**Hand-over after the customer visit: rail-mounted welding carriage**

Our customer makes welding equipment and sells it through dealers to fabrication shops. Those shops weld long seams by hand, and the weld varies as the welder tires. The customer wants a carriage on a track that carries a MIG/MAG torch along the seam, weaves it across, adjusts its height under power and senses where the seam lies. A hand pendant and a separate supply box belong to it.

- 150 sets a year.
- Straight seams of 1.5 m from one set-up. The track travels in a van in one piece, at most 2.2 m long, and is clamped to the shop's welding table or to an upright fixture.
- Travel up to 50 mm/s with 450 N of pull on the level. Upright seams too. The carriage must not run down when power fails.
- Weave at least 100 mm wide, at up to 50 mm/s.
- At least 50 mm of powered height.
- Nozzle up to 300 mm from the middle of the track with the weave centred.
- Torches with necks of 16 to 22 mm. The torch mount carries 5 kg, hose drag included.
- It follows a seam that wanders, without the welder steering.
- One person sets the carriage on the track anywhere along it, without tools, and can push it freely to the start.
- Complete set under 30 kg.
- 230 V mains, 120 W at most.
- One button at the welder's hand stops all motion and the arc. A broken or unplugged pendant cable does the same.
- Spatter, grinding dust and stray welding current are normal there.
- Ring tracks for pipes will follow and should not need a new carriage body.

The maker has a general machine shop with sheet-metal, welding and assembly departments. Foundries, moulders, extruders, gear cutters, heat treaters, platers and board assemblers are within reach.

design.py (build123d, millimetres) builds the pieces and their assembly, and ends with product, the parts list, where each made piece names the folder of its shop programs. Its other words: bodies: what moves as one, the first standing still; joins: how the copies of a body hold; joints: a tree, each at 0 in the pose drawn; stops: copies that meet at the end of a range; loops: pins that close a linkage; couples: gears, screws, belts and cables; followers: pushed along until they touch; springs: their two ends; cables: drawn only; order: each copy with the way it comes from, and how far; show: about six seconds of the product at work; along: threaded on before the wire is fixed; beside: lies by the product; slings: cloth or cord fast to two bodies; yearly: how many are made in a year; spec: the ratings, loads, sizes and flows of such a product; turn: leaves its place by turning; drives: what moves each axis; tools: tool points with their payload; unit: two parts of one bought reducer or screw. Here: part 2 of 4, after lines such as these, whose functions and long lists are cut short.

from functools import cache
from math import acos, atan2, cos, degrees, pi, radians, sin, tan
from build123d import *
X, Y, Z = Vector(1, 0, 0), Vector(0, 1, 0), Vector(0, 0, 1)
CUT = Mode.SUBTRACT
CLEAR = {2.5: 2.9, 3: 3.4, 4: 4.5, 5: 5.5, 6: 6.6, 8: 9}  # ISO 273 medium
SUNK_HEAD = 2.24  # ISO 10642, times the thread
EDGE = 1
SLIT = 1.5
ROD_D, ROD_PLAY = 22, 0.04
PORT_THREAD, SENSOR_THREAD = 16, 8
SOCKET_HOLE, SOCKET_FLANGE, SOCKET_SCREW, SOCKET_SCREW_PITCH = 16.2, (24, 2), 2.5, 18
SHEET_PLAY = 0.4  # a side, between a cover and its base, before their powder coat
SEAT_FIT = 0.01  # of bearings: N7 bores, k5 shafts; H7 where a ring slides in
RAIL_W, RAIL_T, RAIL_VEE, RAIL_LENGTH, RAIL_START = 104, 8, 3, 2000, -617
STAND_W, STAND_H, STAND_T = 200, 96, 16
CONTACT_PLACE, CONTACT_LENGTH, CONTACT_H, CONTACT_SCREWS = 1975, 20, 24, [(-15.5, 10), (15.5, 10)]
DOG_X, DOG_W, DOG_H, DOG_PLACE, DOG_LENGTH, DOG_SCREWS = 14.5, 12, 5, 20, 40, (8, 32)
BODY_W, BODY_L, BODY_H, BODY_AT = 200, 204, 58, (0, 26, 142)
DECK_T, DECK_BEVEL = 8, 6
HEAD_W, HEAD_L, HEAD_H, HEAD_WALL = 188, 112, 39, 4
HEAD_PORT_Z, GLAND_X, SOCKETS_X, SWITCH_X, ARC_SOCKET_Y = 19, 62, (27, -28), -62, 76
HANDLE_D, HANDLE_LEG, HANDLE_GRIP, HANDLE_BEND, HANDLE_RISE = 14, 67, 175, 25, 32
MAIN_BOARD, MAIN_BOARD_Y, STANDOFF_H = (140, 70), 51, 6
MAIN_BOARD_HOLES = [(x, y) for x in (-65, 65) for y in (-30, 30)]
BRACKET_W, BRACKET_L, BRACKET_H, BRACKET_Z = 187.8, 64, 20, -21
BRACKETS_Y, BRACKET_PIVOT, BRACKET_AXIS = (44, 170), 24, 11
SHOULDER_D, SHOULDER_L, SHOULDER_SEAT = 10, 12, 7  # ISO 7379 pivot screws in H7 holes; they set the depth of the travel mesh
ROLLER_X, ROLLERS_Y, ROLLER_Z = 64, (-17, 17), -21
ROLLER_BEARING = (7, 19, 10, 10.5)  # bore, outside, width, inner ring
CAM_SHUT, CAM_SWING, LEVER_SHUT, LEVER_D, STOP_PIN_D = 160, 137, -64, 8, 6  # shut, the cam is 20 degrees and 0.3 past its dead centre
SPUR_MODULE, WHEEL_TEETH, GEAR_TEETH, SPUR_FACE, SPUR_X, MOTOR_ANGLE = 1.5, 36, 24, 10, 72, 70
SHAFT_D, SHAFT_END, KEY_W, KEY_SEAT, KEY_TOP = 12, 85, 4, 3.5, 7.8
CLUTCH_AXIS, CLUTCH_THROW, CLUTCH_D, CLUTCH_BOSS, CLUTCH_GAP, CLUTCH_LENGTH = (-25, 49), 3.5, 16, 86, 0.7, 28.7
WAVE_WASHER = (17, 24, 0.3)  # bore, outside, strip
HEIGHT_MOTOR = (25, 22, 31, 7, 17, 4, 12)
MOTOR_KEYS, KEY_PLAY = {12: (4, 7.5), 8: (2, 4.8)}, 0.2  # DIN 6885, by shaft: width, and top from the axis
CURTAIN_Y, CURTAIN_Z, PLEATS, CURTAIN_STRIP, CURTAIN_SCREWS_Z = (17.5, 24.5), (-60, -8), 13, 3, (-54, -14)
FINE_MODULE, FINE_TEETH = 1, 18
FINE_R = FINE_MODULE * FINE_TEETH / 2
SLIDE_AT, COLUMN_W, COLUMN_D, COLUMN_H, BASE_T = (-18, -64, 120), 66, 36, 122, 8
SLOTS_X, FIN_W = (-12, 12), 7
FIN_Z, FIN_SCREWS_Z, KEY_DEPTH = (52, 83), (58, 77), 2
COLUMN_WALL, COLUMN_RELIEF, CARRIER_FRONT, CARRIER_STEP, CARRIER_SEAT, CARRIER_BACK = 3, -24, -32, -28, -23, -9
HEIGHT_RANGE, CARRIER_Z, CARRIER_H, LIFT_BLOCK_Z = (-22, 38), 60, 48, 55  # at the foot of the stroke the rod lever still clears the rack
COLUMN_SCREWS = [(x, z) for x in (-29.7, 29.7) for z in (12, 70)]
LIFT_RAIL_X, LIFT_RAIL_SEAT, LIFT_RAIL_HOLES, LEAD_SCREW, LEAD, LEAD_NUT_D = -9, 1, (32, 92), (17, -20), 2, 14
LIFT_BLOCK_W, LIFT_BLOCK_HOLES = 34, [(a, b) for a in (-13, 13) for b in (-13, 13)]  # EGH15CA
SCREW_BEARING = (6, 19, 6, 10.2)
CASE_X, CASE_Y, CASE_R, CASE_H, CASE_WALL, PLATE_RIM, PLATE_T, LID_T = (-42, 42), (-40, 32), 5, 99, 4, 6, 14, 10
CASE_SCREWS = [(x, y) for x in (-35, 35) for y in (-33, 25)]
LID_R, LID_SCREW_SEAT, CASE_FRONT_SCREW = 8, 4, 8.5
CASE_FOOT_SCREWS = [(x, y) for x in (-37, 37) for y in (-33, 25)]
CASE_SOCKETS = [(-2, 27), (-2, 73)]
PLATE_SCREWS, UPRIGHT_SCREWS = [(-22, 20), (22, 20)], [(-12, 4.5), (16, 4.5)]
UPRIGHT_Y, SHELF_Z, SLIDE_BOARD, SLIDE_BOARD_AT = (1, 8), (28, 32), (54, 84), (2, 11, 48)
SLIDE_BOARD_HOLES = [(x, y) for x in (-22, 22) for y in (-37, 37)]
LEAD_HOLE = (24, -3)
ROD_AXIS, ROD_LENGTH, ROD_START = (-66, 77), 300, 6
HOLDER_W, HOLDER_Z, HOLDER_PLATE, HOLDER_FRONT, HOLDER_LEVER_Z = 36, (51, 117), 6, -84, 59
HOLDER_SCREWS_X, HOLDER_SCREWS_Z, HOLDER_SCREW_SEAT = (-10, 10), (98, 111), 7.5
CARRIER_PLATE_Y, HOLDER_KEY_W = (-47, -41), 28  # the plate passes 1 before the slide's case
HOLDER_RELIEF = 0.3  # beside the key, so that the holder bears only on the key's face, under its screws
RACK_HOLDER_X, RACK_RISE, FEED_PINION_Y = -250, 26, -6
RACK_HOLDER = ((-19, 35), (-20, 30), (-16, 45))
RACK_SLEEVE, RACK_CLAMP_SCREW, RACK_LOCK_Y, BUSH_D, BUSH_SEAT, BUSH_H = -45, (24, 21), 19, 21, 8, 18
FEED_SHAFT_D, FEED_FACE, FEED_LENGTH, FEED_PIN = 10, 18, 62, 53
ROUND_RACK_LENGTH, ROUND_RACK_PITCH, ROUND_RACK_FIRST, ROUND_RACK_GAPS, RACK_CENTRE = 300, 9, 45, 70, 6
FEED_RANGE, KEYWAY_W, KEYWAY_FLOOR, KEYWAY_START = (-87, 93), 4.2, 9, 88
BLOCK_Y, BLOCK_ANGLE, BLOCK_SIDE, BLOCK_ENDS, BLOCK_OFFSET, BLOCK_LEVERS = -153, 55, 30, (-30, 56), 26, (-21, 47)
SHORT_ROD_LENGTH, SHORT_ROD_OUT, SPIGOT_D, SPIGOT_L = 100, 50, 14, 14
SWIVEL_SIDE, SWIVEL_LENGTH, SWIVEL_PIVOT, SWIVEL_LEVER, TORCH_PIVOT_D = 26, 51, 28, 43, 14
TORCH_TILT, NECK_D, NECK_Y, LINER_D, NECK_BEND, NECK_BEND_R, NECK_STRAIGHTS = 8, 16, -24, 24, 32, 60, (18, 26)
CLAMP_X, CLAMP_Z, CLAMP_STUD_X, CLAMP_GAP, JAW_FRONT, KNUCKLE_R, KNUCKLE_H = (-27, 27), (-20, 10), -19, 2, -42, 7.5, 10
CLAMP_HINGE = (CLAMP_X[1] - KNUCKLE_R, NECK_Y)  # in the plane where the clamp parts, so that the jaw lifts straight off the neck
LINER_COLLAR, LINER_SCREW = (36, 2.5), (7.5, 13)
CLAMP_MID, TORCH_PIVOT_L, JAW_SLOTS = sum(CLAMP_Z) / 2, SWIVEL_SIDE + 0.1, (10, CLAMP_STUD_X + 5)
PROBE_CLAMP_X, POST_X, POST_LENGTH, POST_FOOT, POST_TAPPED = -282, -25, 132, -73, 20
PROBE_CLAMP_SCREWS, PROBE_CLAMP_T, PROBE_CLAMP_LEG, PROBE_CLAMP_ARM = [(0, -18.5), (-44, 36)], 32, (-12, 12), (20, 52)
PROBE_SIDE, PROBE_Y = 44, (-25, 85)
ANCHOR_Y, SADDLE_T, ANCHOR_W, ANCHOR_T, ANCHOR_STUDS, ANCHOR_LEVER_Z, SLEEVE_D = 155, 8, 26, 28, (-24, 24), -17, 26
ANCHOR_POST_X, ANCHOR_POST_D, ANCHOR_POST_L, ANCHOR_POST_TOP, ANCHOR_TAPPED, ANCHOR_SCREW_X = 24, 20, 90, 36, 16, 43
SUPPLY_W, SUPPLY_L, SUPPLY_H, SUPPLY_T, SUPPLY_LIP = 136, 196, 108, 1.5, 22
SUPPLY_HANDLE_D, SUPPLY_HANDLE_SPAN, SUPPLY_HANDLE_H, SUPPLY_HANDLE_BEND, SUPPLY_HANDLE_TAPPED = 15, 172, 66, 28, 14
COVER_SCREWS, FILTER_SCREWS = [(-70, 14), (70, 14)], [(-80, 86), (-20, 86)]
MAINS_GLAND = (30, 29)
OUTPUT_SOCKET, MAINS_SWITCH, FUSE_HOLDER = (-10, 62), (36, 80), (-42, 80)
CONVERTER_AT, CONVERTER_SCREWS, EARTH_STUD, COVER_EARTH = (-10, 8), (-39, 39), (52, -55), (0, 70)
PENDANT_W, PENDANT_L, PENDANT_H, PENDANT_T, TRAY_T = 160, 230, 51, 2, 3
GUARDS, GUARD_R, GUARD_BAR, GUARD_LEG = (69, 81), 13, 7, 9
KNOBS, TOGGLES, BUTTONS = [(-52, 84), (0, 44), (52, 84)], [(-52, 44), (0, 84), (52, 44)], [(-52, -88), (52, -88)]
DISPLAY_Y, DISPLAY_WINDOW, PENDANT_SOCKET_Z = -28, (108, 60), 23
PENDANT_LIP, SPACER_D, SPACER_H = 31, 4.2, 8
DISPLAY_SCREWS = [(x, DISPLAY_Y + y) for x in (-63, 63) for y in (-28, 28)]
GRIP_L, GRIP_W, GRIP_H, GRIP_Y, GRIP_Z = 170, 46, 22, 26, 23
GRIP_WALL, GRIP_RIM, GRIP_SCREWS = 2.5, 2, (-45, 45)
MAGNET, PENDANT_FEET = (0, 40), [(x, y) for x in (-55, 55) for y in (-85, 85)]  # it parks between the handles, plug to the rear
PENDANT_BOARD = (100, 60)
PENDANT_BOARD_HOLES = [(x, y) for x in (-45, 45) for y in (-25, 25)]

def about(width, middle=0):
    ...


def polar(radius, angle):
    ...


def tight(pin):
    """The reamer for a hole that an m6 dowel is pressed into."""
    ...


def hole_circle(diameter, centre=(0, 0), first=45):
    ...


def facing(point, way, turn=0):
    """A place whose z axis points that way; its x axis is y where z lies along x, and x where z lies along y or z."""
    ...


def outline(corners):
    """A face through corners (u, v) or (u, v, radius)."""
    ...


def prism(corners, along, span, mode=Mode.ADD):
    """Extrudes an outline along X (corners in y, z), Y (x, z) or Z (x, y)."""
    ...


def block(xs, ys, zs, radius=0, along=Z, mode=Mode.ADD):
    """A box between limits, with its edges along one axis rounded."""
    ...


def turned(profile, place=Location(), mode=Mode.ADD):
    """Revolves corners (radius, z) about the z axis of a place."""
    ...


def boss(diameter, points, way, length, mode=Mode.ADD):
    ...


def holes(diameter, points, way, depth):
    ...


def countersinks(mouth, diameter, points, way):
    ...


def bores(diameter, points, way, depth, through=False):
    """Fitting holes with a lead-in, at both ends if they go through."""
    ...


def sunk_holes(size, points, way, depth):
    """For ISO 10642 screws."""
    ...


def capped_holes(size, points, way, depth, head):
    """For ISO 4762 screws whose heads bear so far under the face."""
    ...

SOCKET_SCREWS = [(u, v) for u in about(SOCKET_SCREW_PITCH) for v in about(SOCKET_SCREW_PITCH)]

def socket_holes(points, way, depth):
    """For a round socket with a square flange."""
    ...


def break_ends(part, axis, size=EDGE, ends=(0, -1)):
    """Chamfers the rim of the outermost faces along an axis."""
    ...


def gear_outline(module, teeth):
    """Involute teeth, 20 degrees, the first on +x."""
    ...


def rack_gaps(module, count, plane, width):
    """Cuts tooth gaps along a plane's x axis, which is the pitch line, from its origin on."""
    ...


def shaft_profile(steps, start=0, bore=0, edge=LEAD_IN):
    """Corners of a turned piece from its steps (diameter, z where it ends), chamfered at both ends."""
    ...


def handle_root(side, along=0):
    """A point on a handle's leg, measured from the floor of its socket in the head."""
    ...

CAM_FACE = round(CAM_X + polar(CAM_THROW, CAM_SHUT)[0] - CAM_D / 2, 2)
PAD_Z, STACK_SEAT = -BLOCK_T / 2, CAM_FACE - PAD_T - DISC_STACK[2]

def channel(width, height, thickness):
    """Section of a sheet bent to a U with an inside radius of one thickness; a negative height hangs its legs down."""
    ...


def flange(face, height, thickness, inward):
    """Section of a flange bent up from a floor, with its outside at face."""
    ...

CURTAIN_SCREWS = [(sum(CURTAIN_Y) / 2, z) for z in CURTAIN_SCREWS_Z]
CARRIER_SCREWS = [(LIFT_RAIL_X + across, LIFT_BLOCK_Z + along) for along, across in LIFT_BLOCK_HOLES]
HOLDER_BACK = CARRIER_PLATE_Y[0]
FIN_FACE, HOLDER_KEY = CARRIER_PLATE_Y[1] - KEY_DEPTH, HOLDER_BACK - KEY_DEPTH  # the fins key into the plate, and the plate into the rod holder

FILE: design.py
def make_slide_column():
    foot = CARRIER_Z - CARRIER_H / 2 + HEIGHT_RANGE[0]
    with BuildPart() as column:
        block(about(COLUMN_W), (-COLUMN_D, 0), (0, COLUMN_H))
        chamfer(column.edges().group_by(Axis.Y)[0].sort_by(Axis.Z)[:3], 2)
        block((-26.5, 26.5), (COLUMN_WALL - COLUMN_D, 0), (foot, COLUMN_H + 10), 4.5, Y, CUT)
        block(about(LIFT_BLOCK_W + 1, LIFT_RAIL_X), (COLUMN_RELIEF, 0), (1.5, foot + 10), 3.5, Y, CUT)  # room for the guide block
        for x in SLOTS_X:
            block(about(FIN_W + 1, x), (-COLUMN_D, 0), (foot + 2, COLUMN_H + 10), 3.5, Y, CUT)
        holes(3, [(x, 0, z) for x, z in COLUMN_SCREWS], -Y, 10)
    return column.part


def make_carrier():
    with BuildPart() as carrier:
        block((-26, 26), (CARRIER_FRONT, CARRIER_BACK), about(CARRIER_H, CARRIER_Z), 5, Y)
        block((0, 26), (CARRIER_BACK, -5), about(10, CARRIER_Z))  # rib that the end switches see
        block(about(LIFT_BLOCK_W + 0.1, LIFT_RAIL_X), (CARRIER_SEAT, 0), about(CARRIER_H, CARRIER_Z), mode=CUT)  # seat of the guide block
        block((-26, -18), (CARRIER_FRONT, CARRIER_STEP), about(CARRIER_H, CARRIER_Z), mode=CUT)  # for two screw heads
        for x in SLOTS_X:
            block(about(FIN_W, x), (FIN_FACE, CARRIER_FRONT), FIN_Z, 3, Y)
        holes(4, [(x, FIN_FACE, z) for x in SLOTS_X for z in FIN_SCREWS_Z], Y, 14.5)
        capped_holes(4, [(x, CARRIER_FRONT, z) for x, z in CARRIER_SCREWS], Y, CARRIER_SEAT - CARRIER_FRONT, CARRIER_STEP - CARRIER_FRONT)
        bores(LEAD_NUT_D, [(*LEAD_SCREW, CARRIER_Z - CARRIER_H / 2)], Z, 25)
        holes(11, [(*LEAD_SCREW, CARRIER_Z)], Z, CARRIER_H)
    return carrier.part


def make_carrier_plate():
    with BuildPart() as plate:
        block(about(HOLDER_W), CARRIER_PLATE_Y, HOLDER_Z)
        block(about(HOLDER_KEY_W), (HOLDER_KEY, HOLDER_BACK), (FIN_Z[1], HOLDER_Z[1]))
        for x in SLOTS_X:
            block(about(FIN_W + 0.1, x), (FIN_FACE, 0), (0, FIN_Z[1] + 0.5), 3, Y, CUT)
        sunk_holes(4, [(x, HOLDER_BACK, z) for x in SLOTS_X for z in FIN_SCREWS_Z], Y, FIN_FACE - HOLDER_BACK)
        holes(4, [(x, HOLDER_KEY, z) for x in HOLDER_SCREWS_X for z in HOLDER_SCREWS_Z], Y, CARRIER_PLATE_Y[1] - HOLDER_KEY)
    return plate.part


def case_room(play=0):
    """Inside of the slide's case, round the screw bosses in its corners."""
    side, front, back = CASE_X[1] - CASE_WALL - play, CASE_Y[0] + CASE_WALL + play, CASE_Y[1] - CASE_WALL - play
    half = [(side - 13, front, 7), (side, front + 13, 7), (side, back - 13, 7), (side - 13, back, 7)]
    return half + [(-x, y, r) for x, y, r in reversed(half)]


def make_head_plate():
    spigot = case_room(0.2)[0][1]
    with BuildPart() as plate:
        block(CASE_X, CASE_Y, (0, PLATE_RIM), CASE_R)
        break_ends(plate, Axis.Z, ends=(0,))
        prism(case_room(0.2), Z, (PLATE_RIM, PLATE_T))
        block(about(10), (spigot, spigot + 9), (PLATE_T, PLATE_T + 4), 1)
        holes(3, [(0, spigot, PLATE_RIM + CASE_FRONT_SCREW)], Y, 7)
        holes(16, [(*LEAD_SCREW, 0)], Z, PLATE_T)
        bores(SCREW_BEARING[1] + SEAT_FIT, [(*LEAD_SCREW, 0)], Z, SCREW_BEARING[2])
        bores(SCREW_BEARING[1] - SEAT_FIT, [(*LEAD_SCREW, PLATE_T)], -Z, SCREW_BEARING[2])
        holes(6.6, [(*LEAD_HOLE, 0)], Z, PLATE_T)  # leads of the end switches
        capped_holes(5, [(x, y, PLATE_T) for x, y in PLATE_SCREWS], -Z, PLATE_T, 6)
        sunk_holes(4, [(x, y, 0) for x, y in UPRIGHT_SCREWS], Z, PLATE_T)
        sunk_holes(3, [(x, y, 0) for x, y in CASE_FOOT_SCREWS], Z, PLATE_RIM)
    return plate.part


def make_motor_bracket():
    xs, (front, back) = about(SLIDE_BOARD[0] - 2, SLIDE_BOARD_AT[0]), UPRIGHT_Y
    posts = [Vector(SLIDE_BOARD_AT) + (x, 0, z) for x, z in SLIDE_BOARD_HOLES]
    with BuildPart() as bracket:
        prism([(front, 0), (back, 0), (back, 90), (front, 90), (front, SHELF_Z[1]), (-31, SHELF_Z[1]), (-31, SHELF_Z[0]), (front, SHELF_Z[0])], X, xs)
        block((-13, 17), (0, 8), (42, 78), 7, Y, CUT)
        boss(6, posts, -Y, 3)
        holes(3, posts, -Y, 10)
        holes(4, [(x, y, 0) for x, y in UPRIGHT_SCREWS], Z, 9)
        holes(HEIGHT_MOTOR[3] + 0.1, [(*LEAD_SCREW, SHELF_Z[0])], Z, 4)
        holes(CLEAR[3], [(x, y, SHELF_Z[0]) for x, y in hole_circle(HEIGHT_MOTOR[4], LEAD_SCREW)], Z, 4)
    return bracket.part


def make_slide_case():
    with BuildPart() as case:
        block(CASE_X, CASE_Y, (0, CASE_H), CASE_R)
        prism(case_room(), Z, (0, CASE_H), CUT)
        holes(3, [(x, y, 0) for x, y in CASE_FOOT_SCREWS], Z, 9)
        holes(3, [(x, y, CASE_H) for x, y in CASE_SCREWS], -Z, 9)
        sunk_holes(3, [(0, CASE_Y[0], CASE_FRONT_SCREW)], Y, CASE_WALL)
        socket_holes([(CASE_X[0], y, z) for y, z in CASE_SOCKETS], X, CASE_WALL)
    return case.part


def make_slide_lid():
    left, right = CASE_X
    with BuildPart() as lid:
        prism([(left, 0), (right, 0), (right, LID_T, LID_R), (left, LID_T, LID_R)], Y, CASE_Y)
        block(CASE_X, CASE_Y, (0, LID_T), CASE_R, mode=Mode.INTERSECT)
        prism(case_room(), Z, (0, LID_T - CASE_WALL), CUT)
        capped_holes(3, [(x, y, LID_T) for x, y in CASE_SCREWS], -Z, LID_T, LID_SCREW_SEAT)
    return lid.part


# ---------------------------------------------------------------- torch arm

def make_rod_holder():
    back, plate, (foot, top), (low, high) = HOLDER_BACK - HOLDER_RELIEF, HOLDER_BACK - HOLDER_PLATE, HOLDER_Z, HOLDER_SCREWS_Z
    with BuildPart() as holder:
        prism([(back, foot), (back, top), (plate, top, 2), (plate, 105), (HOLDER_FRONT, 105, 2), (HOLDER_FRONT, foot, 1)], X, about(HOLDER_W))
        bores(ROD_D, [(-HOLDER_W / 2, *ROD_AXIS)], X, HOLDER_W, through=True)
        block(about(HOLDER_KEY_W + 0.1), (HOLDER_KEY, HOLDER_BACK), HOLDER_Z, mode=CUT)
        holes(CLEAR[4], [(x, plate, high) for x in HOLDER_SCREWS_X], Y, HOLDER_PLATE)
        capped_holes(4, [(x, HOLDER_FRONT, low) for x in HOLDER_SCREWS_X], Y, 50, HOLDER_SCREW_SEAT)
        holes(6, [(0, HOLDER_FRONT, HOLDER_LEVER_Z)], Y, HOLDER_BACK - HOLDER_FRONT)
        holes(CLEAR[6], [(0, HOLDER_FRONT, HOLDER_LEVER_Z)], Y, ROD_AXIS[0] - HOLDER_FRONT)
        block(about(HOLDER_W), about(SLIT, ROD_AXIS[0]), (foot, ROD_AXIS[1]), mode=CUT)
    return holder.part


def make_rod():
    with BuildPart() as rod:
        turned(shaft_profile([(ROD_D - ROD_PLAY, ROD_LENGTH)], edge=EDGE))
    return rod.part


HOLDER_TOP = RACK_HOLDER[2][1]
FEED_PINION = (ROUND_RACK_PITCH + FINE_R, FEED_PINION_Y)
FEED_FOOT = HOLDER_TOP - BUSH_SEAT - FEED_FACE - 0.2


def make_rack_holder():
    xs, ys, zs = RACK_HOLDER
    with BuildPart() as holder:
        block(xs, ys, zs, 3, Y)
        boss(28, [(0, ys[0], RACK_RISE)], -Y, ys[0] - RACK_SLEEVE)
        break_ends(holder, Axis.Y)
        bores(ROD_D, [(0, RACK_SLEEVE, RACK_RISE)], Y, ys[1] - RACK_SLEEVE, through=True)
        bores(ROD_D, [(xs[1], 0, 0)], -X, xs[1] - xs[0])
        bores(BUSH_D, [(*FEED_PINION, HOLDER_TOP)], -Z, HOLDER_TOP - FEED_FOOT + 0.2)
        holes(6, [(0, RACK_LOCK_Y, HOLDER_TOP)], -Z, HOLDER_TOP - RACK_RISE)
        holes(8, [(*RACK_CLAMP_SCREW, 0)], -Z, -zs[0])
        capped_holes(8, [(*RACK_CLAMP_SCREW, HOLDER_TOP)], -Z, HOLDER_TOP, 18)
        block(xs, (0, ys[1]), about(SLIT), mode=CUT)
    return holder.part


ROUND_RACK_END = BLOCK_Y - BLOCK_SIDE / 2
STOP_RING = RACK_HOLDER[1][1] - FEED_RANGE[0] - ROUND_RACK_END


def make_round_rack():
    """Along z, with its teeth toward +x and the lock screw's keyway toward -y."""
    shank = ROD_D - ROD_PLAY
    with BuildPart() as rack:
        turned(shaft_profile([(shank, STOP_RING), (21, STOP_RING + 1.3), (shank, ROUND_RACK_LENGTH)], edge=EDGE))  # groove to DIN 471
        block((ROUND_RACK_PITCH + FINE_MODULE, ROD_D), about(ROD_D), (BLOCK_SIDE + 5, ROUND_RACK_LENGTH), mode=CUT)
        block(about(KEYWAY_W), (-ROD_D, -KEYWAY_FLOOR), (KEYWAY_START, ROUND_RACK_LENGTH + 5), 2, Y, CUT)
        countersinks(RACK_CENTRE, 0, [(0, 0, 0)], Z)
        rack_gaps(FINE_MODULE, ROUND_RACK_GAPS, Plane((ROUND_RACK_PITCH, 0, ROUND_RACK_FIRST), Z, Y), ROD_D)
    return rack.part


def make_feed_pinion():
    with BuildPart() as pinion:
        turned(shaft_profile([(FEED_SHAFT_D - 0.04, FEED_LENGTH)]))
        extrude(gear_outline(FINE_MODULE, FINE_TEETH), FEED_FACE, dir=Z)
        holes(tight(3), [(-FEED_SHAFT_D, 0, FEED_PIN)], X, 2 * FEED_SHAFT_D)
    return pinion.part


def make_feed_bush():
    with BuildPart() as bush:
        turned(shaft_profile([(BUSH_D + 0.04, 0), (25, BUSH_H)], start=-BUSH_SEAT))
        bores(FEED_SHAFT_D, [(0, 0, -BUSH_SEAT)], Z, BUSH_SEAT + BUSH_H)
    return bush.part


def make_clamping_block():
    half = BLOCK_SIDE / 2
    with BuildPart() as clamp:
        block(BLOCK_ENDS, about(BLOCK_SIDE), about(BLOCK_SIDE), 2, Y)
        break_ends(clamp, Axis.Y)
        bores(ROD_D, [(0, -half, 0)], Y, BLOCK_SIDE, through=True)
        bores(ROD_D, [(BLOCK_OFFSET, 0, -half)], Z, BLOCK_SIDE)
        for mouth, way in (((BLOCK_LEVERS[0], 0, -half), Z), ((BLOCK_LEVERS[1], half, 0), -Y)):
            holes(6, [mouth], way, BLOCK_SIDE)
            holes(CLEAR[6], [mouth], way, half)
        block((BLOCK_ENDS[0], 0), about(BLOCK_SIDE), about(SLIT), mode=CUT)
        block((BLOCK_OFFSET, BLOCK_ENDS[1]), about(SLIT), about(BLOCK_SIDE), mode=CUT)
    return clamp.part


def make_short_rod():
    with BuildPart() as rod:
        turned(shaft_profile([(SPIGOT_D + 0.04, 0), (ROD_D - ROD_PLAY, SHORT_ROD_LENGTH)], start=-SPIGOT_L, edge=EDGE))
        holes(4, [(0, -SPIGOT_D, -SPIGOT_L / 2)], Y, 2 * SPIGOT_D)
    return rod.part


def make_swivel_head():
    half = SWIVEL_SIDE / 2
    with BuildPart() as head:
        block(about(SWIVEL_SIDE), about(SWIVEL_SIDE), (-SWIVEL_LENGTH, 0), 1.5, Y)
        break_ends(head, Axis.Y)
        bores(SPIGOT_D, [(0, 0, 0)], -Z, SPIGOT_L + 1)
        bores(TORCH_PIVOT_D, [(0, -half, -SWIVEL_PIVOT)], Y, SWIVEL_SIDE, through=True)
        holes(tight(4), [(0, -half, -SPIGOT_L / 2)], Y, SWIVEL_SIDE)
        holes(6, [(-half, 0, -SWIVEL_LEVER)], X, SWIVEL_SIDE)
        holes(CLEAR[6], [(-half, 0, -SWIVEL_LEVER)], X, half)
        block(about(SLIT), about(SWIVEL_SIDE), (-SWIVEL_LENGTH, -SWIVEL_PIVOT), mode=CUT)
    return head.part


KNUCKLE_ROOM = NECK_Y + KNUCKLE_R + 0.5
LINER_SEATS = [Location((0, NECK_Y, CLAMP_Z[0]), (0, 0, turn)) for turn in (0, 180)]  # in the clamp and in the jaw


def liner_seat(seat):
    holes(LINER_D, [seat.position], Z, CLAMP_Z[1] - CLAMP_Z[0])
    holes(3, [(seat * Pos(*LINER_SCREW)).position], Z, 8)


def make_torch_clamp():
    """Its seat takes a pair of liners, bored for the neck in use, 16 to 22."""
    (left, right), face = CLAMP_X, NECK_Y + CLAMP_GAP / 2
    with BuildPart() as clamp:
        prism([(left, 0), (left, face, 2), (0, face), (0, KNUCKLE_ROOM), (right, KNUCKLE_ROOM), (right, 0)], Z, CLAMP_Z)
        block((0, right), (NECK_Y, KNUCKLE_ROOM), about(KNUCKLE_H, CLAMP_MID))  # the hinge's tongue
        boss(2 * KNUCKLE_R, [(*CLAMP_HINGE, CLAMP_MID - KNUCKLE_H / 2)], Z, KNUCKLE_H)
        liner_seat(LINER_SEATS[0])
        turned(shaft_profile([(TORCH_PIVOT_D - ROD_PLAY, TORCH_PIVOT_L)], start=-1), facing((0, 0, 0), Y))
        holes(6, [(0, TORCH_PIVOT_L, 0)], -Y, 15)
        holes(tight(4), [(*CLAMP_HINGE, CLAMP_Z[0])], Z, 30)
        holes(6, [(CLAMP_STUD_X, 0, CLAMP_MID)], -Y, -face)
    return clamp.part


def make_torch_jaw():
    (left, right), face = CLAMP_X, NECK_Y - CLAMP_GAP / 2
    with BuildPart() as jaw:
        prism([(left, JAW_FRONT, 2), (left, face, 2), (0, face), (0, NECK_Y), (right, NECK_Y), (right, JAW_FRONT, 17)], Z, CLAMP_Z)
        boss(2 * KNUCKLE_R, [(*CLAMP_HINGE, CLAMP_Z[0])], Z, 30)
        liner_seat(LINER_SEATS[1])
        block((JAW_SLOTS[0], right), (JAW_FRONT, 0), about(KNUCKLE_H + 0.2, CLAMP_MID), mode=CUT)
        block((left, JAW_SLOTS[1]), (JAW_FRONT, face), about(7, CLAMP_MID), mode=CUT)  # swings clear of the stud
        holes(4.05, [(*CLAMP_HINGE, CLAMP_Z[0])], Z, 30)
    return jaw.part


def make_clamp_knob():
    with BuildPart() as knob:
        turned(shaft_profile([(15, 12), (34, 22)], bore=6, edge=1.5))
    return knob.part


def liner_sleeve():
    with BuildPart() as sleeve:
        turned(shaft_profile([(LINER_COLLAR[0], 0), (LINER_D - 0.04, CLAMP_Z[1] - CLAMP_Z[0])], start=-LINER_COLLAR[1], bore=NECK_D))
    return sleeve.part


def make_torch_liner():
    """A half shell, screwed on by its collar; two keep the welding current out of the bearings."""
    with BuildPart() as liner:
        add(liner_sleeve())
        split(bisect_by=Plane.XZ.offset(-CLAMP_GAP / 2), keep=Keep.BOTTOM)
        holes(CLEAR[3], [LINER_SCREW], -Z, LINER_COLLAR[1])
    return liner.part


def make_probe_clamp():
    half, (low, high), (left, right) = PROBE_CLAMP_T / 2, PROBE_CLAMP_ARM, PROBE_CLAMP_LEG
    with BuildPart() as clamp:
        prism([(right, -26, 2), (right, high, 10), (-52, high, 3), (-52, low, 3), (left, low), (left, -26, 2)], Y, (-half, half))
        bores(ROD_D, [(right, 0, 0)], -X, right - left)
        holes(ROD_D, [(POST_X, 0, low)], Z, high - low)
        holes(6, [(x, -half, z) for x, z in PROBE_CLAMP_SCREWS], Y, PROBE_CLAMP_T)
        capped_holes(6, [(x, -half, z) for x, z in PROBE_CLAMP_SCREWS], Y, half, 6)
        block(PROBE_CLAMP_LEG, about(SLIT), (-26, 0), mode=CUT)
        block((-52, POST_X), about(SLIT), PROBE_CLAMP_ARM, mode=CUT)
    return clamp.part


def make_probe_post():
    with BuildPart() as post:
        turned(shaft_profile([(ROD_D - ROD_PLAY, POST_LENGTH)], edge=EDGE))
        holes(8, [(0, 0, 0)], Z, POST_TAPPED)
    return post.part


# ---------------------------------------------------------------- hose anchor

SADDLE_TOP = ANCHOR_POST_TOP + SADDLE_T
SLEEVE_SQUEEZE = 0.4
HOSE_Z = SADDLE_TOP + SLEEVE_D / 2 - SLEEVE_SQUEEZE


def make_anchor_clamp():
    """A cross clamp: a lever shuts it on the handle, a screw on the post."""
    half, end = ANCHOR_W / 2, ANCHOR_SCREW_X + 8
    with BuildPart() as clamp:
        prism([(-half, -25, 2), (half, -25, 2), (half, -half), (end, -half, 2), (end, half, 2), (-half, half, 2)], Y, about(ANCHOR_T))
        bores(HANDLE_D + 0.2, [(0, -ANCHOR_T / 2, 0)], Y, ANCHOR_T, through=True)  # over the handle's coat
        bores(ANCHOR_POST_D, [(ANCHOR_POST_X, 0, half)], -Z, ANCHOR_W)
        holes(6, [(-half, 0, ANCHOR_LEVER_Z)], X, ANCHOR_W)
        holes(CLEAR[6], [(-half, 0, ANCHOR_LEVER_Z)], X, half)
        holes(6, [(ANCHOR_SCREW_X, ANCHOR_T / 2, 0)], -Y, ANCHOR_T)
        capped_holes(6, [(ANCHOR_SCREW_X, ANCHOR_T / 2, 0)], -Y, ANCHOR_T / 2, 6)
        block(about(SLIT), about(ANCHOR_T), (-25, 0), mode=CUT)
        block((ANCHOR_POST_X, end), about(SLIT), about(ANCHOR_W), mode=CUT)
    return clamp.part


def make_anchor_post():
    """Its tapped end lies on z = 0."""
    with BuildPart() as post:
        turned(shaft_profile([(ANCHOR_POST_D - ROD_PLAY, ANCHOR_POST_L)], edge=EDGE))
        holes(6, [(0, 0, 0)], Z, ANCHOR_TAPPED)
    return post.part


def make_anchor_saddle():
    with BuildPart() as saddle:
        block(about(ANCHOR_W), (-32, 32), (-SADDLE_T, 0), 4)
        break_ends(saddle, Axis.Z)
        sunk_holes(6, [(0, 0, 0)], -Z, SADDLE_T)
        holes(5, [(0, y, 0) for y in ANCHOR_STUDS], -Z, SADDLE_T)
    return saddle.part


def make_anchor_jaw():
    ridge = (SLEEVE_D / 2 - SLEEVE_SQUEEZE) / sin(radians(45))
    with BuildPart() as jaw:
        prism([(-32, 5), (5 - ridge, 5, 3), (0, ridge, 6), (ridge - 5, 5, 3), (32, 5), (32, 10, 2), (16, 10, 5), (0, 26, 14), (-16, 10, 5), (-32, 10, 2)], X, about(ANCHOR_W))
        holes(CLEAR[5], [(0, y, 0) for y in ANCHOR_STUDS], Z, 10)
    return jaw.part


# ---------------------------------------------------------------- supply box

SUPPLY_INSIDE = SUPPLY_W - 2 * SUPPLY_T
SUPPLY_BASE_W, END_H = SUPPLY_INSIDE - 2 * SHEET_PLAY, SUPPLY_H - SUPPLY_T - SHEET_PLAY
OUTLET_AT = (OUTPUT_SOCKET[0], SUPPLY_L / 2, OUTPUT_SOCKET[1])
ROCKER_CUTOUT, GLAND_HOLE, FUSE_HOLE, CLINCH_HOLE, END_CORNER = (19.2, 12.9), 16.2, 12.2, 5.4, 2


def make_supply_base():
    inner, bend = SUPPLY_BASE_W / 2, 2 * SUPPLY_T
    with BuildPart() as base:
        prism(channel(SUPPLY_L, END_H, SUPPLY_T), X, (-inner, inner))
        fillet(base.edges().filter_by(Axis.Y).group_by(Axis.Z)[-1], END_CORNER)
        for side in (-1, 1):
            block(sorted((side * (inner - bend), side * inner)), about(SUPPLY_L), (0, bend), mode=CUT)  # open corners
            prism(flange(side * inner, SUPPLY_LIP, SUPPLY_T, -side), Y, about(SUPPLY_L - 2 * bend))
        holes(CLINCH_HOLE, [(-inner, y, z) for y, z in COVER_SCREWS], X, SUPPLY_BASE_W)  # M4 clinch nuts
        holes(GLAND_HOLE, [(MAINS_GLAND[0], -SUPPLY_L / 2, MAINS_GLAND[1])], Y, SUPPLY_T)
        socket_holes([OUTLET_AT], -Y, SUPPLY_T)
        holes(FUSE_HOLE, [(FUSE_HOLDER[0], SUPPLY_L / 2, FUSE_HOLDER[1])], -Y, SUPPLY_T)
        block(about(ROCKER_CUTOUT[0], MAINS_SWITCH[0]), (0, SUPPLY_L), about(ROCKER_CUTOUT[1], MAINS_SWITCH[1]), mode=CUT)
        holes(CLEAR[3], [(CONVERTER_AT[0], CONVERTER_AT[1] + y, 0) for y in CONVERTER_SCREWS], Z, SUPPLY_T)
        holes(CLEAR[4], [(*EARTH_STUD, 0)], Z, SUPPLY_T)
    return base.part


COVER_H = SUPPLY_H - 1


def make_supply_cover():
    with BuildPart() as cover:
        prism(channel(SUPPLY_W, -COVER_H, SUPPLY_T), Y, about(SUPPLY_L))
        holes(CLEAR[4], [(-SUPPLY_W / 2, y, z - SUPPLY_H) for y, z in COVER_SCREWS], X, SUPPLY_W)
        holes(CLEAR[4], [(-SUPPLY_W / 2, y, z - SUPPLY_H) for y, z in FILTER_SCREWS], X, SUPPLY_T)
        holes(CLEAR[6], [(0, y, 0) for y in about(SUPPLY_HANDLE_SPAN)], -Z, SUPPLY_T)
        holes(CLEAR[4], [(SUPPLY_W / 2, COVER_EARTH[0], COVER_EARTH[1] - SUPPLY_H)], -X, SUPPLY_T)
    return cover.part


def make_supply_handle():
    with BuildPart() as handle:
        with BuildLine():
            FilletPolyline((0, 0, 0), (0, 0, SUPPLY_HANDLE_H), (0, SUPPLY_HANDLE_SPAN, SUPPLY_HANDLE_H), (0, SUPPLY_HANDLE_SPAN, 0), radius=SUPPLY_HANDLE_BEND)
        with BuildSketch():
            Circle(SUPPLY_HANDLE_D / 2)
        sweep()
        holes(6, [(0, 0, 0), (0, SUPPLY_HANDLE_SPAN, 0)], Z, SUPPLY_HANDLE_TAPPED)
    return handle.part


# ---------------------------------------------------------------- pendant

PANEL_UNDERSIDE, PANEL_L, PANEL_H = PENDANT_H - PENDANT_T, PENDANT_L - 2 * TRAY_T - 0.6, PENDANT_H - 1
TRAY_W, DISPLAY_Z = PENDANT_W - 2 * (PENDANT_T + SHEET_PLAY), PENDANT_H - SPACER_H
PENDANT_SOCKET_AT = (0, -PENDANT_L / 2, PENDANT_SOCKET_Z)
GUARD_WINDOWS = [(about(PENDANT_W - 2 * GUARD_LEG), (PENDANT_H, height - GUARD_BAR)) for height in GUARDS]
PANEL_HOLES, WINDOW_R = {7.3: KNOBS + BUTTONS, 6.3: TOGGLES, SPACER_D: DISPLAY_SCREWS}, 3
GRIP_HOLES = [(GRIP_Y + y, GRIP_Z) for y in GRIP_SCREWS]


def make_pendant_tray():
    """Its end walls rise into guard hoops, before the display and behind the knobs."""
    t, inner = TRAY_T, TRAY_W / 2
    with BuildPart() as tray:
        prism(channel(TRAY_W, PENDANT_LIP, t), Y, about(PENDANT_L - 4 * t))
        for side, height, (xs, zs) in zip((-1, 1), GUARDS, GUARD_WINDOWS):
            wall = about(t, side * (PENDANT_L - t) / 2)
            prism(flange(side * PENDANT_L / 2, PENDANT_LIP, t, -side), X, (2 * t - inner, inner - 2 * t))
            prism([(-PENDANT_W / 2, 2 * t), (PENDANT_W / 2, 2 * t), (PENDANT_W / 2, height, GUARD_R), (-PENDANT_W / 2, height, GUARD_R)], Y, wall)
            block(xs, wall, zs, GUARD_R - GUARD_LEG, Y, CUT)
        holes(CLINCH_HOLE, [(-inner, y, z) for y, z in GRIP_HOLES], X, TRAY_W)
        socket_holes([PENDANT_SOCKET_AT], Y, t)
        holes(SPACER_D, PENDANT_BOARD_HOLES, Z, t)
        holes(CLEAR[5], [MAGNET], Z, t)
    return tray.part


def make_pendant_panel():
    with BuildPart() as panel:
        prism(channel(PENDANT_W, -PANEL_H, PENDANT_T), Y, about(PANEL_L))
        block(about(DISPLAY_WINDOW[0]), about(DISPLAY_WINDOW[1], DISPLAY_Y), (-PENDANT_T, 0), WINDOW_R, mode=CUT)
        for diameter, places in PANEL_HOLES.items():
            holes(diameter, places, -Z, PENDANT_T)
        holes(CLEAR[4], [(-PENDANT_W / 2, y, z - PENDANT_H) for y, z in GRIP_HOLES], X, PENDANT_W)
    return panel.part

def make_pendant_grip():
    """A moulded shell with two screw wells; its rim lies on z = 0, its length along x."""
    def dome(wall):
        with BuildPart(mode=Mode.PRIVATE) as solid:
            with BuildSketch():
                RectangleRounded(GRIP_L - 2 * wall, GRIP_W - 2 * wall, 18 - wall)
            extrude(amount=GRIP_RIM)
            extrude(solid.faces().sort_by(Axis.Z)[-1], GRIP_H - GRIP_RIM - wall, taper=8)
            fillet(solid.edges().group_by(Axis.Z)[-1], 12 - wall)
        return solid.part

    outside, inside = dome(0), dome(GRIP_WALL)
    with BuildPart() as grip:
        add(outside)
        add(inside, mode=CUT)
        for x in GRIP_SCREWS:
            turned([(0, 0), (6.4, 0), (7, GRIP_H - GRIP_WALL, 1), (8.5, GRIP_H - GRIP_WALL), (8.5, GRIP_H - 1), (0, GRIP_H - 1)], Pos(x, 0))
            turned([(0, 0), (CLEAR[4] / 2, 0), (CLEAR[4] / 2, GRIP_WALL), (4.6, GRIP_WALL, 0.7), (5, GRIP_H), (0, GRIP_H)], Pos(x, 0), CUT)
    return grip.part


# ---------------------------------------------------------------- boards

BOARD_T, BOARD_HOLE = 1.6, 3.2


def bare_board(size, mounting_holes):
    with BuildPart() as board:
        block(about(size[0]), about(size[1]), (0, BOARD_T))
        holes(BOARD_HOLE, [(x, y, 0) for x, y in mounting_holes], Z, BOARD_T)
    return board.part


def make_carriage_board():
    return bare_board(MAIN_BOARD, MAIN_BOARD_HOLES)


def make_slide_board():
    return bare_board(SLIDE_BOARD, SLIDE_BOARD_HOLES)


def make_pendant_board():
    return bare_board(PENDANT_BOARD, PENDANT_BOARD_HOLES)


# ---------------------------------------------------------------- standard parts

def shank(size, length):
    tip = min(0.12 * size, 0.6)
    return [(0, -length), (size / 2 - tip, -length), (size / 2, tip - length)]


def hex_socket(across, top, depth):
    prism([polar(across / 2 / cos(radians(30)), 60 * i) for i in range(6)], Z, (top - depth, top), CUT)


def hexagon(across, span):
    prism([polar(across / 2 / cos(radians(30)), 60 * i) for i in range(6)], Z, span)


@cache
def make_cap_screw(size, length):
    head, key = {3: (5.5, 2.5), 4: (7, 3), 5: (8.5, 4), 6: (10, 5), 8: (13, 6)}[size]
    with BuildPart() as screw:
        turned([*shank(size, length), (size / 2, 0), (head / 2, 0), (head / 2, 0.9 * size), (0.45 * head, size), (0, size)])
        hex_socket(key, size, 0.55 * size)
    return screw.part


@cache
def make_button_screw(size, length):
    head, key = {2.5: (4.7, 1.5), 3: (5.7, 2), 4: (7.6, 2.5), 5: (9.5, 3), 6: (10.5, 4)}[size]
    with BuildPart() as screw:
        turned([*shank(size, length), (size / 2, 0), (head / 2, 0), (head / 2, 0.1 * size), (0.38 * head, 0.38 * size), (0.22 * head, 0.55 * size), (0, 0.55 * size)])
        hex_socket(key, 0.55 * size, 0.35 * size)
    return screw.part


@cache
def make_sunk_screw(size, length):
    with BuildPart() as screw:
        turned([*shank(size, length), (size / 2, -0.62 * size), (SUNK_HEAD * size / 2, 0), (0, 0)])
        hex_socket({3: 2, 4: 2.5, 6: 4}[size], 0, 0.44 * size)
    return screw.part


def make_shoulder_screw():
    with BuildPart() as screw:
        turned(shaft_profile([(8, -SHOULDER_L), (SHOULDER_D - 0.03, 0), (16, 7)], start=-SHOULDER_L - 13))
        hex_socket(5, 7, 4)
    return screw.part


def make_washer_screw():
    """An M4 cap screw with its captive washer."""
    with BuildPart() as screw:
        turned([*shank(4, 13.2), (2, 0), (4.5, 0), (4.5, 0.8), (3.5, 0.8), (3.5, 4.8, 0.4), (0, 4.8)])
        hex_socket(3, 4.8, 2.2)
    return screw.part


def make_wave_washer():
    bore, outside, strip = WAVE_WASHER
    swing = (CLUTCH_GAP + 0.3 - strip) / 2
    rims = [Edge.make_spline([(*polar(d / 2, a), swing * cos(radians(3 * a)) - strip / 2) for a in range(0, 360, 15)], periodic=True) for d in (bore, outside)]
    with BuildPart() as washer:
        extrude(Face.make_surface_from_curves(*rims), strip, dir=Z)
    return washer.part


@cache
def make_stud(size, length, key=0):
    with BuildPart() as stud:
        turned([*shank(size, length), (size / 2, 0), (0, 0)])
        if key:
            hex_socket(key, 0, key)
    return stud.part


@cache
def make_dowel(diameter, length):
    with BuildPart() as dowel:
        turned(shaft_profile([(diameter, length)], edge=diameter / 10))
    return dowel.part


@cache
def make_ring(bore, outside, width):
    with BuildPart() as ring:
        boss(outside, [(0, 0, 0)], Z, width)
        holes(bore, [(0, 0, 0)], Z, width)
    return ring.part


def make_inner_ring(bearing):
    return make_ring(bearing[0], bearing[3], bearing[2])


def make_outer_ring(bearing):
    with BuildPart() as ring:
        turned(shaft_profile([bearing[1:3]], bore=bearing[3] + 0.1, edge=0.4))
    return ring.part


@cache
def make_clip(groove, outside, thickness, mouth=0.8):
    with BuildPart() as clip:
        add(make_ring(groove, outside, thickness))
        block((0, outside), about(mouth * groove), (0, thickness), mode=CUT)
    return clip.part


@cache
def make_nut(size, across, height):
    with BuildPart() as nut:
        hexagon(across, (0, height))
        holes(size, [(0, 0, 0)], Z, height)
    return nut.part


def make_knurled_nut():
    with BuildPart() as nut:
        turned(shaft_profile([(10, 6.5), (20, 11.5)], bore=5, edge=0.3))
    return nut.part


def make_clinch_nut():
    with BuildPart() as nut:
        turned([(2, -0.9), (2.7, -0.9), (2.7, 0), (3.95, 0), (3.95, 2), (2, 2)])
    return nut.part


@cache
def make_earth_lug():
    with BuildPart() as lug:
        add(make_ring(4.3, 8, 0.8))
        block((3, 12), about(4), (0, 0.8))
    return lug.part


def make_key():
    with BuildPart() as key:
        block((0, KEY_W), about(KEY_W), (0, SPUR_FACE), 0.2)
    return key.part


@cache
def make_foot(diameter, height):
    with BuildPart() as foot:
        turned([(0, -height), (0.42 * diameter, -height), (diameter / 2, 0), (0, 0)])
    return foot.part


def make_magnet():
    with BuildPart() as magnet:
        turned(shaft_profile([(32, 7)], bore=5))
    return magnet.part


def make_standoff():
    with BuildPart() as standoff:
        hexagon(5.5, (0, STANDOFF_H))
        boss(3, [(0, 0, 0)], -Z, 4)
        holes(3, [(0, 0, STANDOFF_H)], -Z, 5.2)
    return standoff.part


@cache
def make_clamp_lever(length=25):
    """Adjustable lever with an M6 stud; the handle points along +x."""
    with BuildPart() as lever:
        turned([*shank(6, length), (3, 0), (5.5, 0), (5.5, 5), (7, 5), (6.5, 24, 2), (0, 24)])
        prism([(0, 14), (44, 27, 2.5), (44, 33, 2.5), (0, 23.5)], Y, about(8))
    return lever.part


def make_ball_lever():
    with BuildPart() as lever:
        turned([*shank(6, 8), (3, 0), (LEVER_D / 2, 0), (LEVER_D / 2, 46), (0, 46)])
        with Locations((0, 0, 50)):
            Sphere(8)
    return lever.part


def make_star_knob():
    with BuildPart() as knob:
        with BuildSketch(Plane.XY.offset(19)) as star:
            Circle(25)
            with PolarLocations(29, 7):
                Circle(8.5, mode=CUT)
            fillet(star.vertices(), 3)
        extrude(amount=13)
        fillet(knob.edges().filter_by(Plane.XY), 2.5)
        boss(19, [(0, 0, 0)], Z, 19)
        holes(FEED_SHAFT_D, [(0, 0, 0)], Z, 19)
        holes(3, [(-10, 0, FEED_PIN - KNOB_SEAT)], X, 20)
    return knob.part


KNOB_SEAT = HOLDER_TOP + BUSH_H + 0.2 - FEED_FOOT


def make_thumb_screw(size, length, dog, head):
    with BuildPart() as screw:
        turned(shaft_profile([(dog, 3 - length), (size, 0), (2 * size, 6), (head, 16)], start=-length, edge=0.4))
    return screw.part


# ---------------------------------------------------------------- bought units

def make_gearbox(motor):
    """The front face lies on z = 0; the shaft points along +z."""
    case, gearbox, _, pilot, circle, shaft, _ = motor
    with BuildPart() as unit:
        turned(shaft_profile([(case, 0), (pilot, 2)], start=-gearbox))
        holes(shaft + 0.06, [(0, 0, 2)], -Z, 14)
        holes(3, [(x, y, 0) for x, y in hole_circle(circle)], -Z, 7)
    return unit.part


def make_motor(motor):
    case, gearbox, length = motor[:3]
    with BuildPart() as unit:
        turned(shaft_profile([(case - 1, -gearbox)], start=-gearbox - length, edge=EDGE))
    return unit.part


def make_motor_cap(diameter, length):
    """An encoder or a brake on a motor's rear end."""
    with BuildPart() as unit:
        turned(shaft_profile([(diameter, 0)], start=-length, edge=EDGE))
    return unit.part


def make_output_shaft(motor):
    shaft, length = motor[5:]
    with BuildPart() as unit:
        turned(shaft_profile([(shaft, length)], start=-12, edge=0.3))
        if shaft in MOTOR_KEYS:
            key, top = MOTOR_KEYS[shaft]
            block((0, top), about(key), (length - 15, length - 1), 0.45 * key, X)
        else:
            block((shaft / 2 - 0.5, shaft), about(shaft), (4, length), mode=CUT)
    return unit.part


def make_guide_rail(width, height, ends, screw_places, screw, head):
    with BuildPart() as rail:
        block(ends, about(width), (0, height))
        for side in (-1, 1):
            block(ends, about(2, side * width / 2), (height - 3.5, height - 1.5), mode=CUT)  # ball tracks
        capped_holes(screw, [(x, 0, height) for x in screw_places], -Z, height, head)
    return rail.part


def make_guide_block(rail_w, rail_h, length, width, height, screw_places, screw, depth):
    with BuildPart() as guide:
        block(about(length), about(width), (3, height), 1)
        block(about(length), about(rail_w - 1.9), (0, rail_h), mode=CUT)
        for zs in ((0, rail_h - 3.45), (rail_h - 1.55, rail_h + 0.05)):
            block(about(length), about(rail_w + 0.1), zs, mode=CUT)
        holes(screw, [(x, y, height) for x, y in screw_places], -Z, depth)
    return guide.part


def make_curtain(length):
    """A pleated way cover, 11 long when shut and 129 drawn out; it keeps fingers and grit out of the hood's back."""
    (front, back), flanks, fold, flap = CURTAIN_Y, 2 * PLEATS, 1, 0.5
    zigzag = [(flap + (length - 2 * flap) * i / flanks, back - fold if i % 2 else front) for i in range(flanks + 1)]
    with BuildPart() as curtain:
        prism(zigzag + [(x, y + fold) for x, y in reversed(zigzag)], Z, CURTAIN_Z)
        for xs in ((0, flap), (length - flap, length)):
            block(xs, CURTAIN_Y, CURTAIN_Z)
    return curtain.part


def make_curtain_strip():
    with BuildPart() as strip:
        block(about(CURTAIN_STRIP), CURTAIN_Y, CURTAIN_Z)
        holes(3, [(-CURTAIN_STRIP / 2, y, z) for y, z in CURTAIN_SCREWS], X, CURTAIN_STRIP)
    return strip.part


def make_lead_screw():
    """Tr10x2; z = 0 is the shoulder under the bearings. The lower seat is k5, the upper g6; the lock nut clamps both inner rings and their spacer."""
    with BuildPart() as screw:
        turned(shaft_profile([(10, 0), (6.005, SCREW_BEARING[2]), (5.99, PLATE_T), (6, PLATE_T + 6), (5, 31)], start=-107))
        block((2, 5), about(5), (23, 31), mode=CUT)
    return screw.part


COUPLING_SCREWS = [(2, 3), (1.5, 14)]  # the shaft's flat, height


def make_coupling():
    with BuildPart() as coupling:
        turned(shaft_profile([(15, 6), (13, 11), (15, 17)]))
        holes(5, [(0, 0, 0)], Z, 9)
        holes(HEIGHT_MOTOR[5], [(0, 0, 17)], -Z, 7)
        holes(3, [(0, 0, z) for _, z in COUPLING_SCREWS], X, 8)
    return coupling.part


def make_proximity_switch():
    """The sensing face lies on z = 0."""
    with BuildPart() as switch:
        turned(shaft_profile([(SENSOR_THREAD, 28), (6, 30)], edge=0.3))
    return switch.part


def make_end_switch():
    with BuildPart() as switch:
        block(about(12), about(16), (0, 4), 1)
        sunk_holes(3, [(0, 0, 4)], -Z, 4)
    return switch.part


def contacts(poles, z):
    return [(*polar(3.5, 360 * i / poles), z) for i in range(poles)]


def make_socket(poles):
    side, thickness = SOCKET_FLANGE
    with BuildPart() as socket:
        turned(shaft_profile([(SOCKET_HOLE - 0.4, 0), (18, 11)], start=-10))
        block(about(side), about(side), (0, thickness), 3)
        holes(CLEAR[SOCKET_SCREW], SOCKET_SCREWS, Z, thickness)
        holes(13, [(0, 0, 11)], -Z, 8)
        boss(1.5, contacts(poles, 3), Z, 7)
    return socket.part


def make_cable_socket(poles):
    with BuildPart() as socket:
        turned(shaft_profile([(21, -10), (23, 2), (18, 11)], start=-20))
        holes(13, [(0, 0, 11)], -Z, 8)
        boss(1.5, contacts(poles, 3), Z, 7)
    return socket.part


def make_plug(poles):
    """Stands in its socket's place."""
    with BuildPart() as plug:
        turned(shaft_profile([(23, 10), (21.5, 12), (23, 19), (19, 22), (21, 32)], start=4))
        holes(2, [(*polar(12, 20 * i), 4) for i in range(18)], Z, 15)  # the nut's flutes
        holes(18, [(0, 0, 4)], Z, 7)
        boss(12.8, [(0, 0, 4)], Z, 7)
        holes(1.6, contacts(poles, 4), Z, 7)
    return plug.part


def make_plug_boot():
    with BuildPart() as boot:
        turned([(5.5, 32), (9.5, 32), (9, 52), (7.5, 58), (7, 68), (5.5, 68)])
    return boot.part


def make_spiral_gland():
    turns = [corner for i in range(7) for corner in ((9 - i / 2, 21 + 7 * i), (9 - i / 2, 25 + 7 * i), (5, 25 + 7 * i), (5, 28 + 7 * i))]
    with BuildPart() as gland:
        turned([(0, -8), (8, -8), (8, 6), (10.5, 6), (10.5, 18), *turns[:-1], (0, 67)])
        hexagon(20, (0, 4))
        holes(8.4, [(0, 0, -8)], Z, 80)
    return gland.part


def make_drive_switch():
    with BuildPart() as switch:
        boss(PORT_THREAD, [(0, 0, 0)], -Z, 10)
        block(about(22), about(28), (0, 3), 3)
        prism([(-10, 3), (10, 3), (10, 9, 1), (0, 6), (-10, 5.5, 1)], X, about(15))
    return switch.part


def make_fuse_holder():
    with BuildPart() as holder:
        turned(shaft_profile([(10, -10), (12, 0), (15, 3), (12, 9)], start=-30))
    return holder.part


def make_converter():
    with BuildPart() as converter:
        block(about(97), about(159), (0, 30), 1)
        block(about(97), (-80, -66), (6, 30), mode=CUT)  # for the terminal strip
        holes(3, [(0, y, 0) for y in CONVERTER_SCREWS], Z, 6)
    return converter.part


@cache
def make_terminals(ways):
    with BuildPart() as strip:
        block(about(10 * ways + 2), about(11), (0, 10), 1)
        holes(6, [(10 * i - 5 * (ways - 1), 0, 10) for i in range(ways)], -Z, 2)
    return strip.part


def make_mains_filter():
    with BuildPart() as unit:
        block(about(72), about(14), (0, 5), 4)
        block(about(48), about(34), (0, 26), 3)
        holes(4, [(x, 0, 0) for x in about(60)], Z, 5)
    return unit.part


def make_display():
    with BuildPart() as display:
        block(about(134), about(70), (-BOARD_T, 0), 2)
        block(about(116), about(68), (0, PANEL_UNDERSIDE - DISPLAY_Z - 0.2))
        block(about(DISPLAY_WINDOW[0] - 1), about(DISPLAY_WINDOW[1] - 1), (0, PENDANT_H - DISPLAY_Z - 0.5), WINDOW_R)
        holes(3.2, [(x, y - DISPLAY_Y, 0) for x, y in DISPLAY_SCREWS], -Z, BOARD_T)
    return display.part


def make_encoder():
    with BuildPart() as encoder:
        block(about(12), about(13), (-7, 0))
        turned(shaft_profile([(7, 7), (6, 20)], start=-1))
    return encoder.part


def make_knob():
    with BuildPart() as knob:
        turned([(7, 0), (12.5, 0), (11.5, 17), (3, 17), (3, 4), (7, 4)])
    return knob.part


def make_knob_cap():
    with BuildPart() as cap:
        turned([(0, 17), (11, 17), (11, 20, 1.5), (0, 20)])
    return cap.part


TAGS_L = 15


def make_toggle():
    with BuildPart() as toggle:
        block(about(13), about(8), (-10, 0))
        block(about(10), about(0.8), (-TAGS_L, -10))
        turned([(0, 0), (3, 0), (3, 8), (1.35, 8), (1.65, 18, 1.2), (0, 18)])
    return toggle.part


def make_button():
    with BuildPart() as button:
        turned(shaft_profile([(9.5, 0), (7, 6), (4, 11)], start=-10, edge=0.2))
        block(about(6), about(0.6), (-TAGS_L, -10))
    return button.part


def make_rocker():
    with BuildPart() as rocker:
        block(about(7.8), about(4.8), (-17.1, -11))
        block(about(19), about(12.7), (-11, 0))
        block(about(21), about(15), (0, 2))
        prism([(-8.3, 2), (8.3, 2), (8.3, 5.1), (-8.3, 3.1)], Y, about(10))
    return rocker.part


# The torch's parts share one origin: on the neck's axis, in the middle of the clamp
NECK_CORNER = Vector(0, 0, NECK_STRAIGHTS[0] + NECK_BEND_R * tan(radians(NECK_BEND / 2)))
TORCH_HANDLE = Location(NECK_CORNER, (-NECK_BEND, 0, 0)) * Pos(0, 0, NECK_CORNER.Z - NECK_STRAIGHTS[0] + NECK_STRAIGHTS[1])
NOZZLE_TIP, GRIP_ENDS, COLLAR_END, TAIL_END = -95, (54, 136), 147, 196


def make_torch_neck():
    with BuildPart() as neck:
        with BuildLine():
            FilletPolyline((0, 0, -28), NECK_CORNER, TORCH_HANDLE.position, radius=NECK_BEND_R)
        with BuildSketch(Plane.XY.offset(-28)):
            Circle(NECK_D / 2)
        sweep()
        turned([(0, -28), (NECK_D / 2, -28), (11.5, -38), (11.5, -46), (6, -46), (6, -70), (3, -72), (3, NOZZLE_TIP + 2), (0, NOZZLE_TIP + 2)])
    return neck.part


def make_torch_insulator():
    with BuildPart() as insulator:
        turned(shaft_profile([(26, -46)], start=-52, bore=12, edge=EDGE))
    return insulator.part


def make_torch_nozzle():
    with BuildPart() as nozzle:
        turned([(6, -52), (12, -52), (12, -78, 30), (8.5, NOZZLE_TIP), (7, NOZZLE_TIP), (10, -78), (10, -60), (6, -60)])
    return nozzle.part


def make_torch_handle():
    with BuildPart() as handle:
        for z, width, height, radius in ((0, 30, 27, 9), (16, 32, 30, 11), (36, 33, 33, 13), (GRIP_ENDS[0], 32, 32, 15.5)):
            with BuildSketch(Plane(TORCH_HANDLE).offset(z)):
                RectangleRounded(width, height, radius)
        loft()
        turned([(0, 50), (13, 50), (13, GRIP_ENDS[1]), (20, GRIP_ENDS[1]), (23, 142, 4), (23, COLLAR_END), (0, COLLAR_END)], TORCH_HANDLE)
        turned([(0, 11), (4.5, 11), (4.5, 25), (0, 25)], TORCH_HANDLE * facing((0, 0, 16), -Y), CUT)
        for side in (-1, 1):  # seam of its two shells
            seam = outline([(side * x, z) for x, z in ((14.4, 0), (15.4, 16), (15.9, 36), (15.4, GRIP_ENDS[0]), (18, GRIP_ENDS[0]), (18, 0))])
            extrude(TORCH_HANDLE * Plane.XZ.location * seam, 0.4, both=True, mode=CUT)
    return handle.part


def make_torch_grip():
    with BuildPart() as grip:
        turned([(13, GRIP_ENDS[0]), (15.5, GRIP_ENDS[0]), (15.5, 85, 200), (19, GRIP_ENDS[1]), (13, GRIP_ENDS[1])], TORCH_HANDLE)
    return grip.part


def make_torch_tail():
    ribs = [corner for i in range(5) for corner in ((18 - i * 0.8, 168 + 6 * i), (18 - i * 0.8, 172 + 6 * i), (13, 172 + 6 * i), (13, 174 + 6 * i))]
    with BuildPart() as tail:
        turned([(11, COLLAR_END), (22, COLLAR_END), (22, 157, 6), (18, 166), *ribs[:-2], (11, TAIL_END)], TORCH_HANDLE)
        with BuildSketch(Plane(TORCH_HANDLE).offset(COLLAR_END)):
            with PolarLocations(22.3, 24):
                Circle(1.5)
        extrude(amount=12, mode=CUT)
    return tail.part


def make_probe_body():
    """Hangs from its stud; the stylus leaves toward -y."""
    with BuildPart() as probe:
        block(about(PROBE_SIDE), PROBE_Y, (-PROBE_SIDE, 0), 3, Y)
        break_ends(probe, Axis.Y, 2)
        boss(8, [(0, 0, 0)], Z, 14)
        turned(shaft_profile([(20, 14), (16, 44)], start=-1, bore=10.4), facing((0, PROBE_Y[1], -PROBE_SIDE / 2), Y))
    return probe.part


BELLOWS_L, STYLUS_TIP = 32, (19, -113, -73)


def make_probe_bellows():
    folds = [corner for i in range(4) for corner in ((20 - 3 * i, 3 + 7 * i, 1.2), (14 - 3 * i, 7 + 7 * i))]
    with BuildPart() as bellows:
        turned([(0, 0), (17, 0), *folds, (4, BELLOWS_L), (0, BELLOWS_L)], facing((0, PROBE_Y[0], -PROBE_SIDE / 2), -Y))
    return bellows.part


def make_probe_stylus():
    root = Vector(0, PROBE_Y[0] - BELLOWS_L, -PROBE_SIDE / 2)
    with BuildPart() as stylus:
        with BuildLine():
            FilletPolyline(root, root - Y * 18, STYLUS_TIP, radius=12)
        with BuildSketch(Plane(root, X, -Y)):
            Circle(2)
        sweep()
        with Locations(STYLUS_TIP):
            Sphere(5.5)
    return stylus.part


# ---------------------------------------------------------------- places

def row(frame, points, way=Z, turn=0):
    """Places in a frame, with their z axes one way: for screws, toward the head."""
    return [frame * facing(point, way, turn) for point in points]


def each(frames, points, way=Z):
    return [place for frame in frames for place in row(frame, points, way)]


def rolled(distance, radius):
    return degrees(distance / radius)


TRACK = Pos(0, RAIL_START, STAND_H)
CONTACT = TRACK * Pos(0, CONTACT_PLACE, RAIL_T)
DOG = TRACK * Pos(DOG_X, DOG_PLACE, RAIL_T)
BODY = Pos(BODY_AT)
DECK = BODY * Pos(0, 0, BODY_H)
HEAD = DECK * Pos(0, 0, DECK_T)
BOARD = HEAD * Pos(0, MAIN_BOARD_Y, STANDOFF_H)
HEAD_GLAND, PENDANT_PORT, SLIDE_PORT, DRIVE_SWITCH = row(HEAD, [(x, HEAD_L, HEAD_PORT_Z) for x in (GLAND_X, *SOCKETS_X, SWITCH_X)], Y)
ARC_PORT = HEAD * facing((HEAD_W / 2, ARC_SOCKET_Y, HEAD_PORT_Z), X)
ANCHOR = HEAD * Pos(handle_root(-1, HANDLE_LEG) + Y * ANCHOR_Y)
SADDLE = ANCHOR * Pos(ANCHOR_POST_X, 0, 0)

BRACKETS = [BODY * Pos(0, y, BRACKET_Z) for y in BRACKETS_Y]
ROLLERS = each(BRACKETS, [(x, y, ROLLER_Z) for x in (-ROLLER_X, ROLLER_X) for y in ROLLERS_Y], -Z)
ROLLER_BEARINGS = each(ROLLERS, [(0, 0, ROLLER_BEARING[2] / 2)], -Z)
PADS = each(BRACKETS, [(CAM_FACE, 0, PAD_Z)], -X)
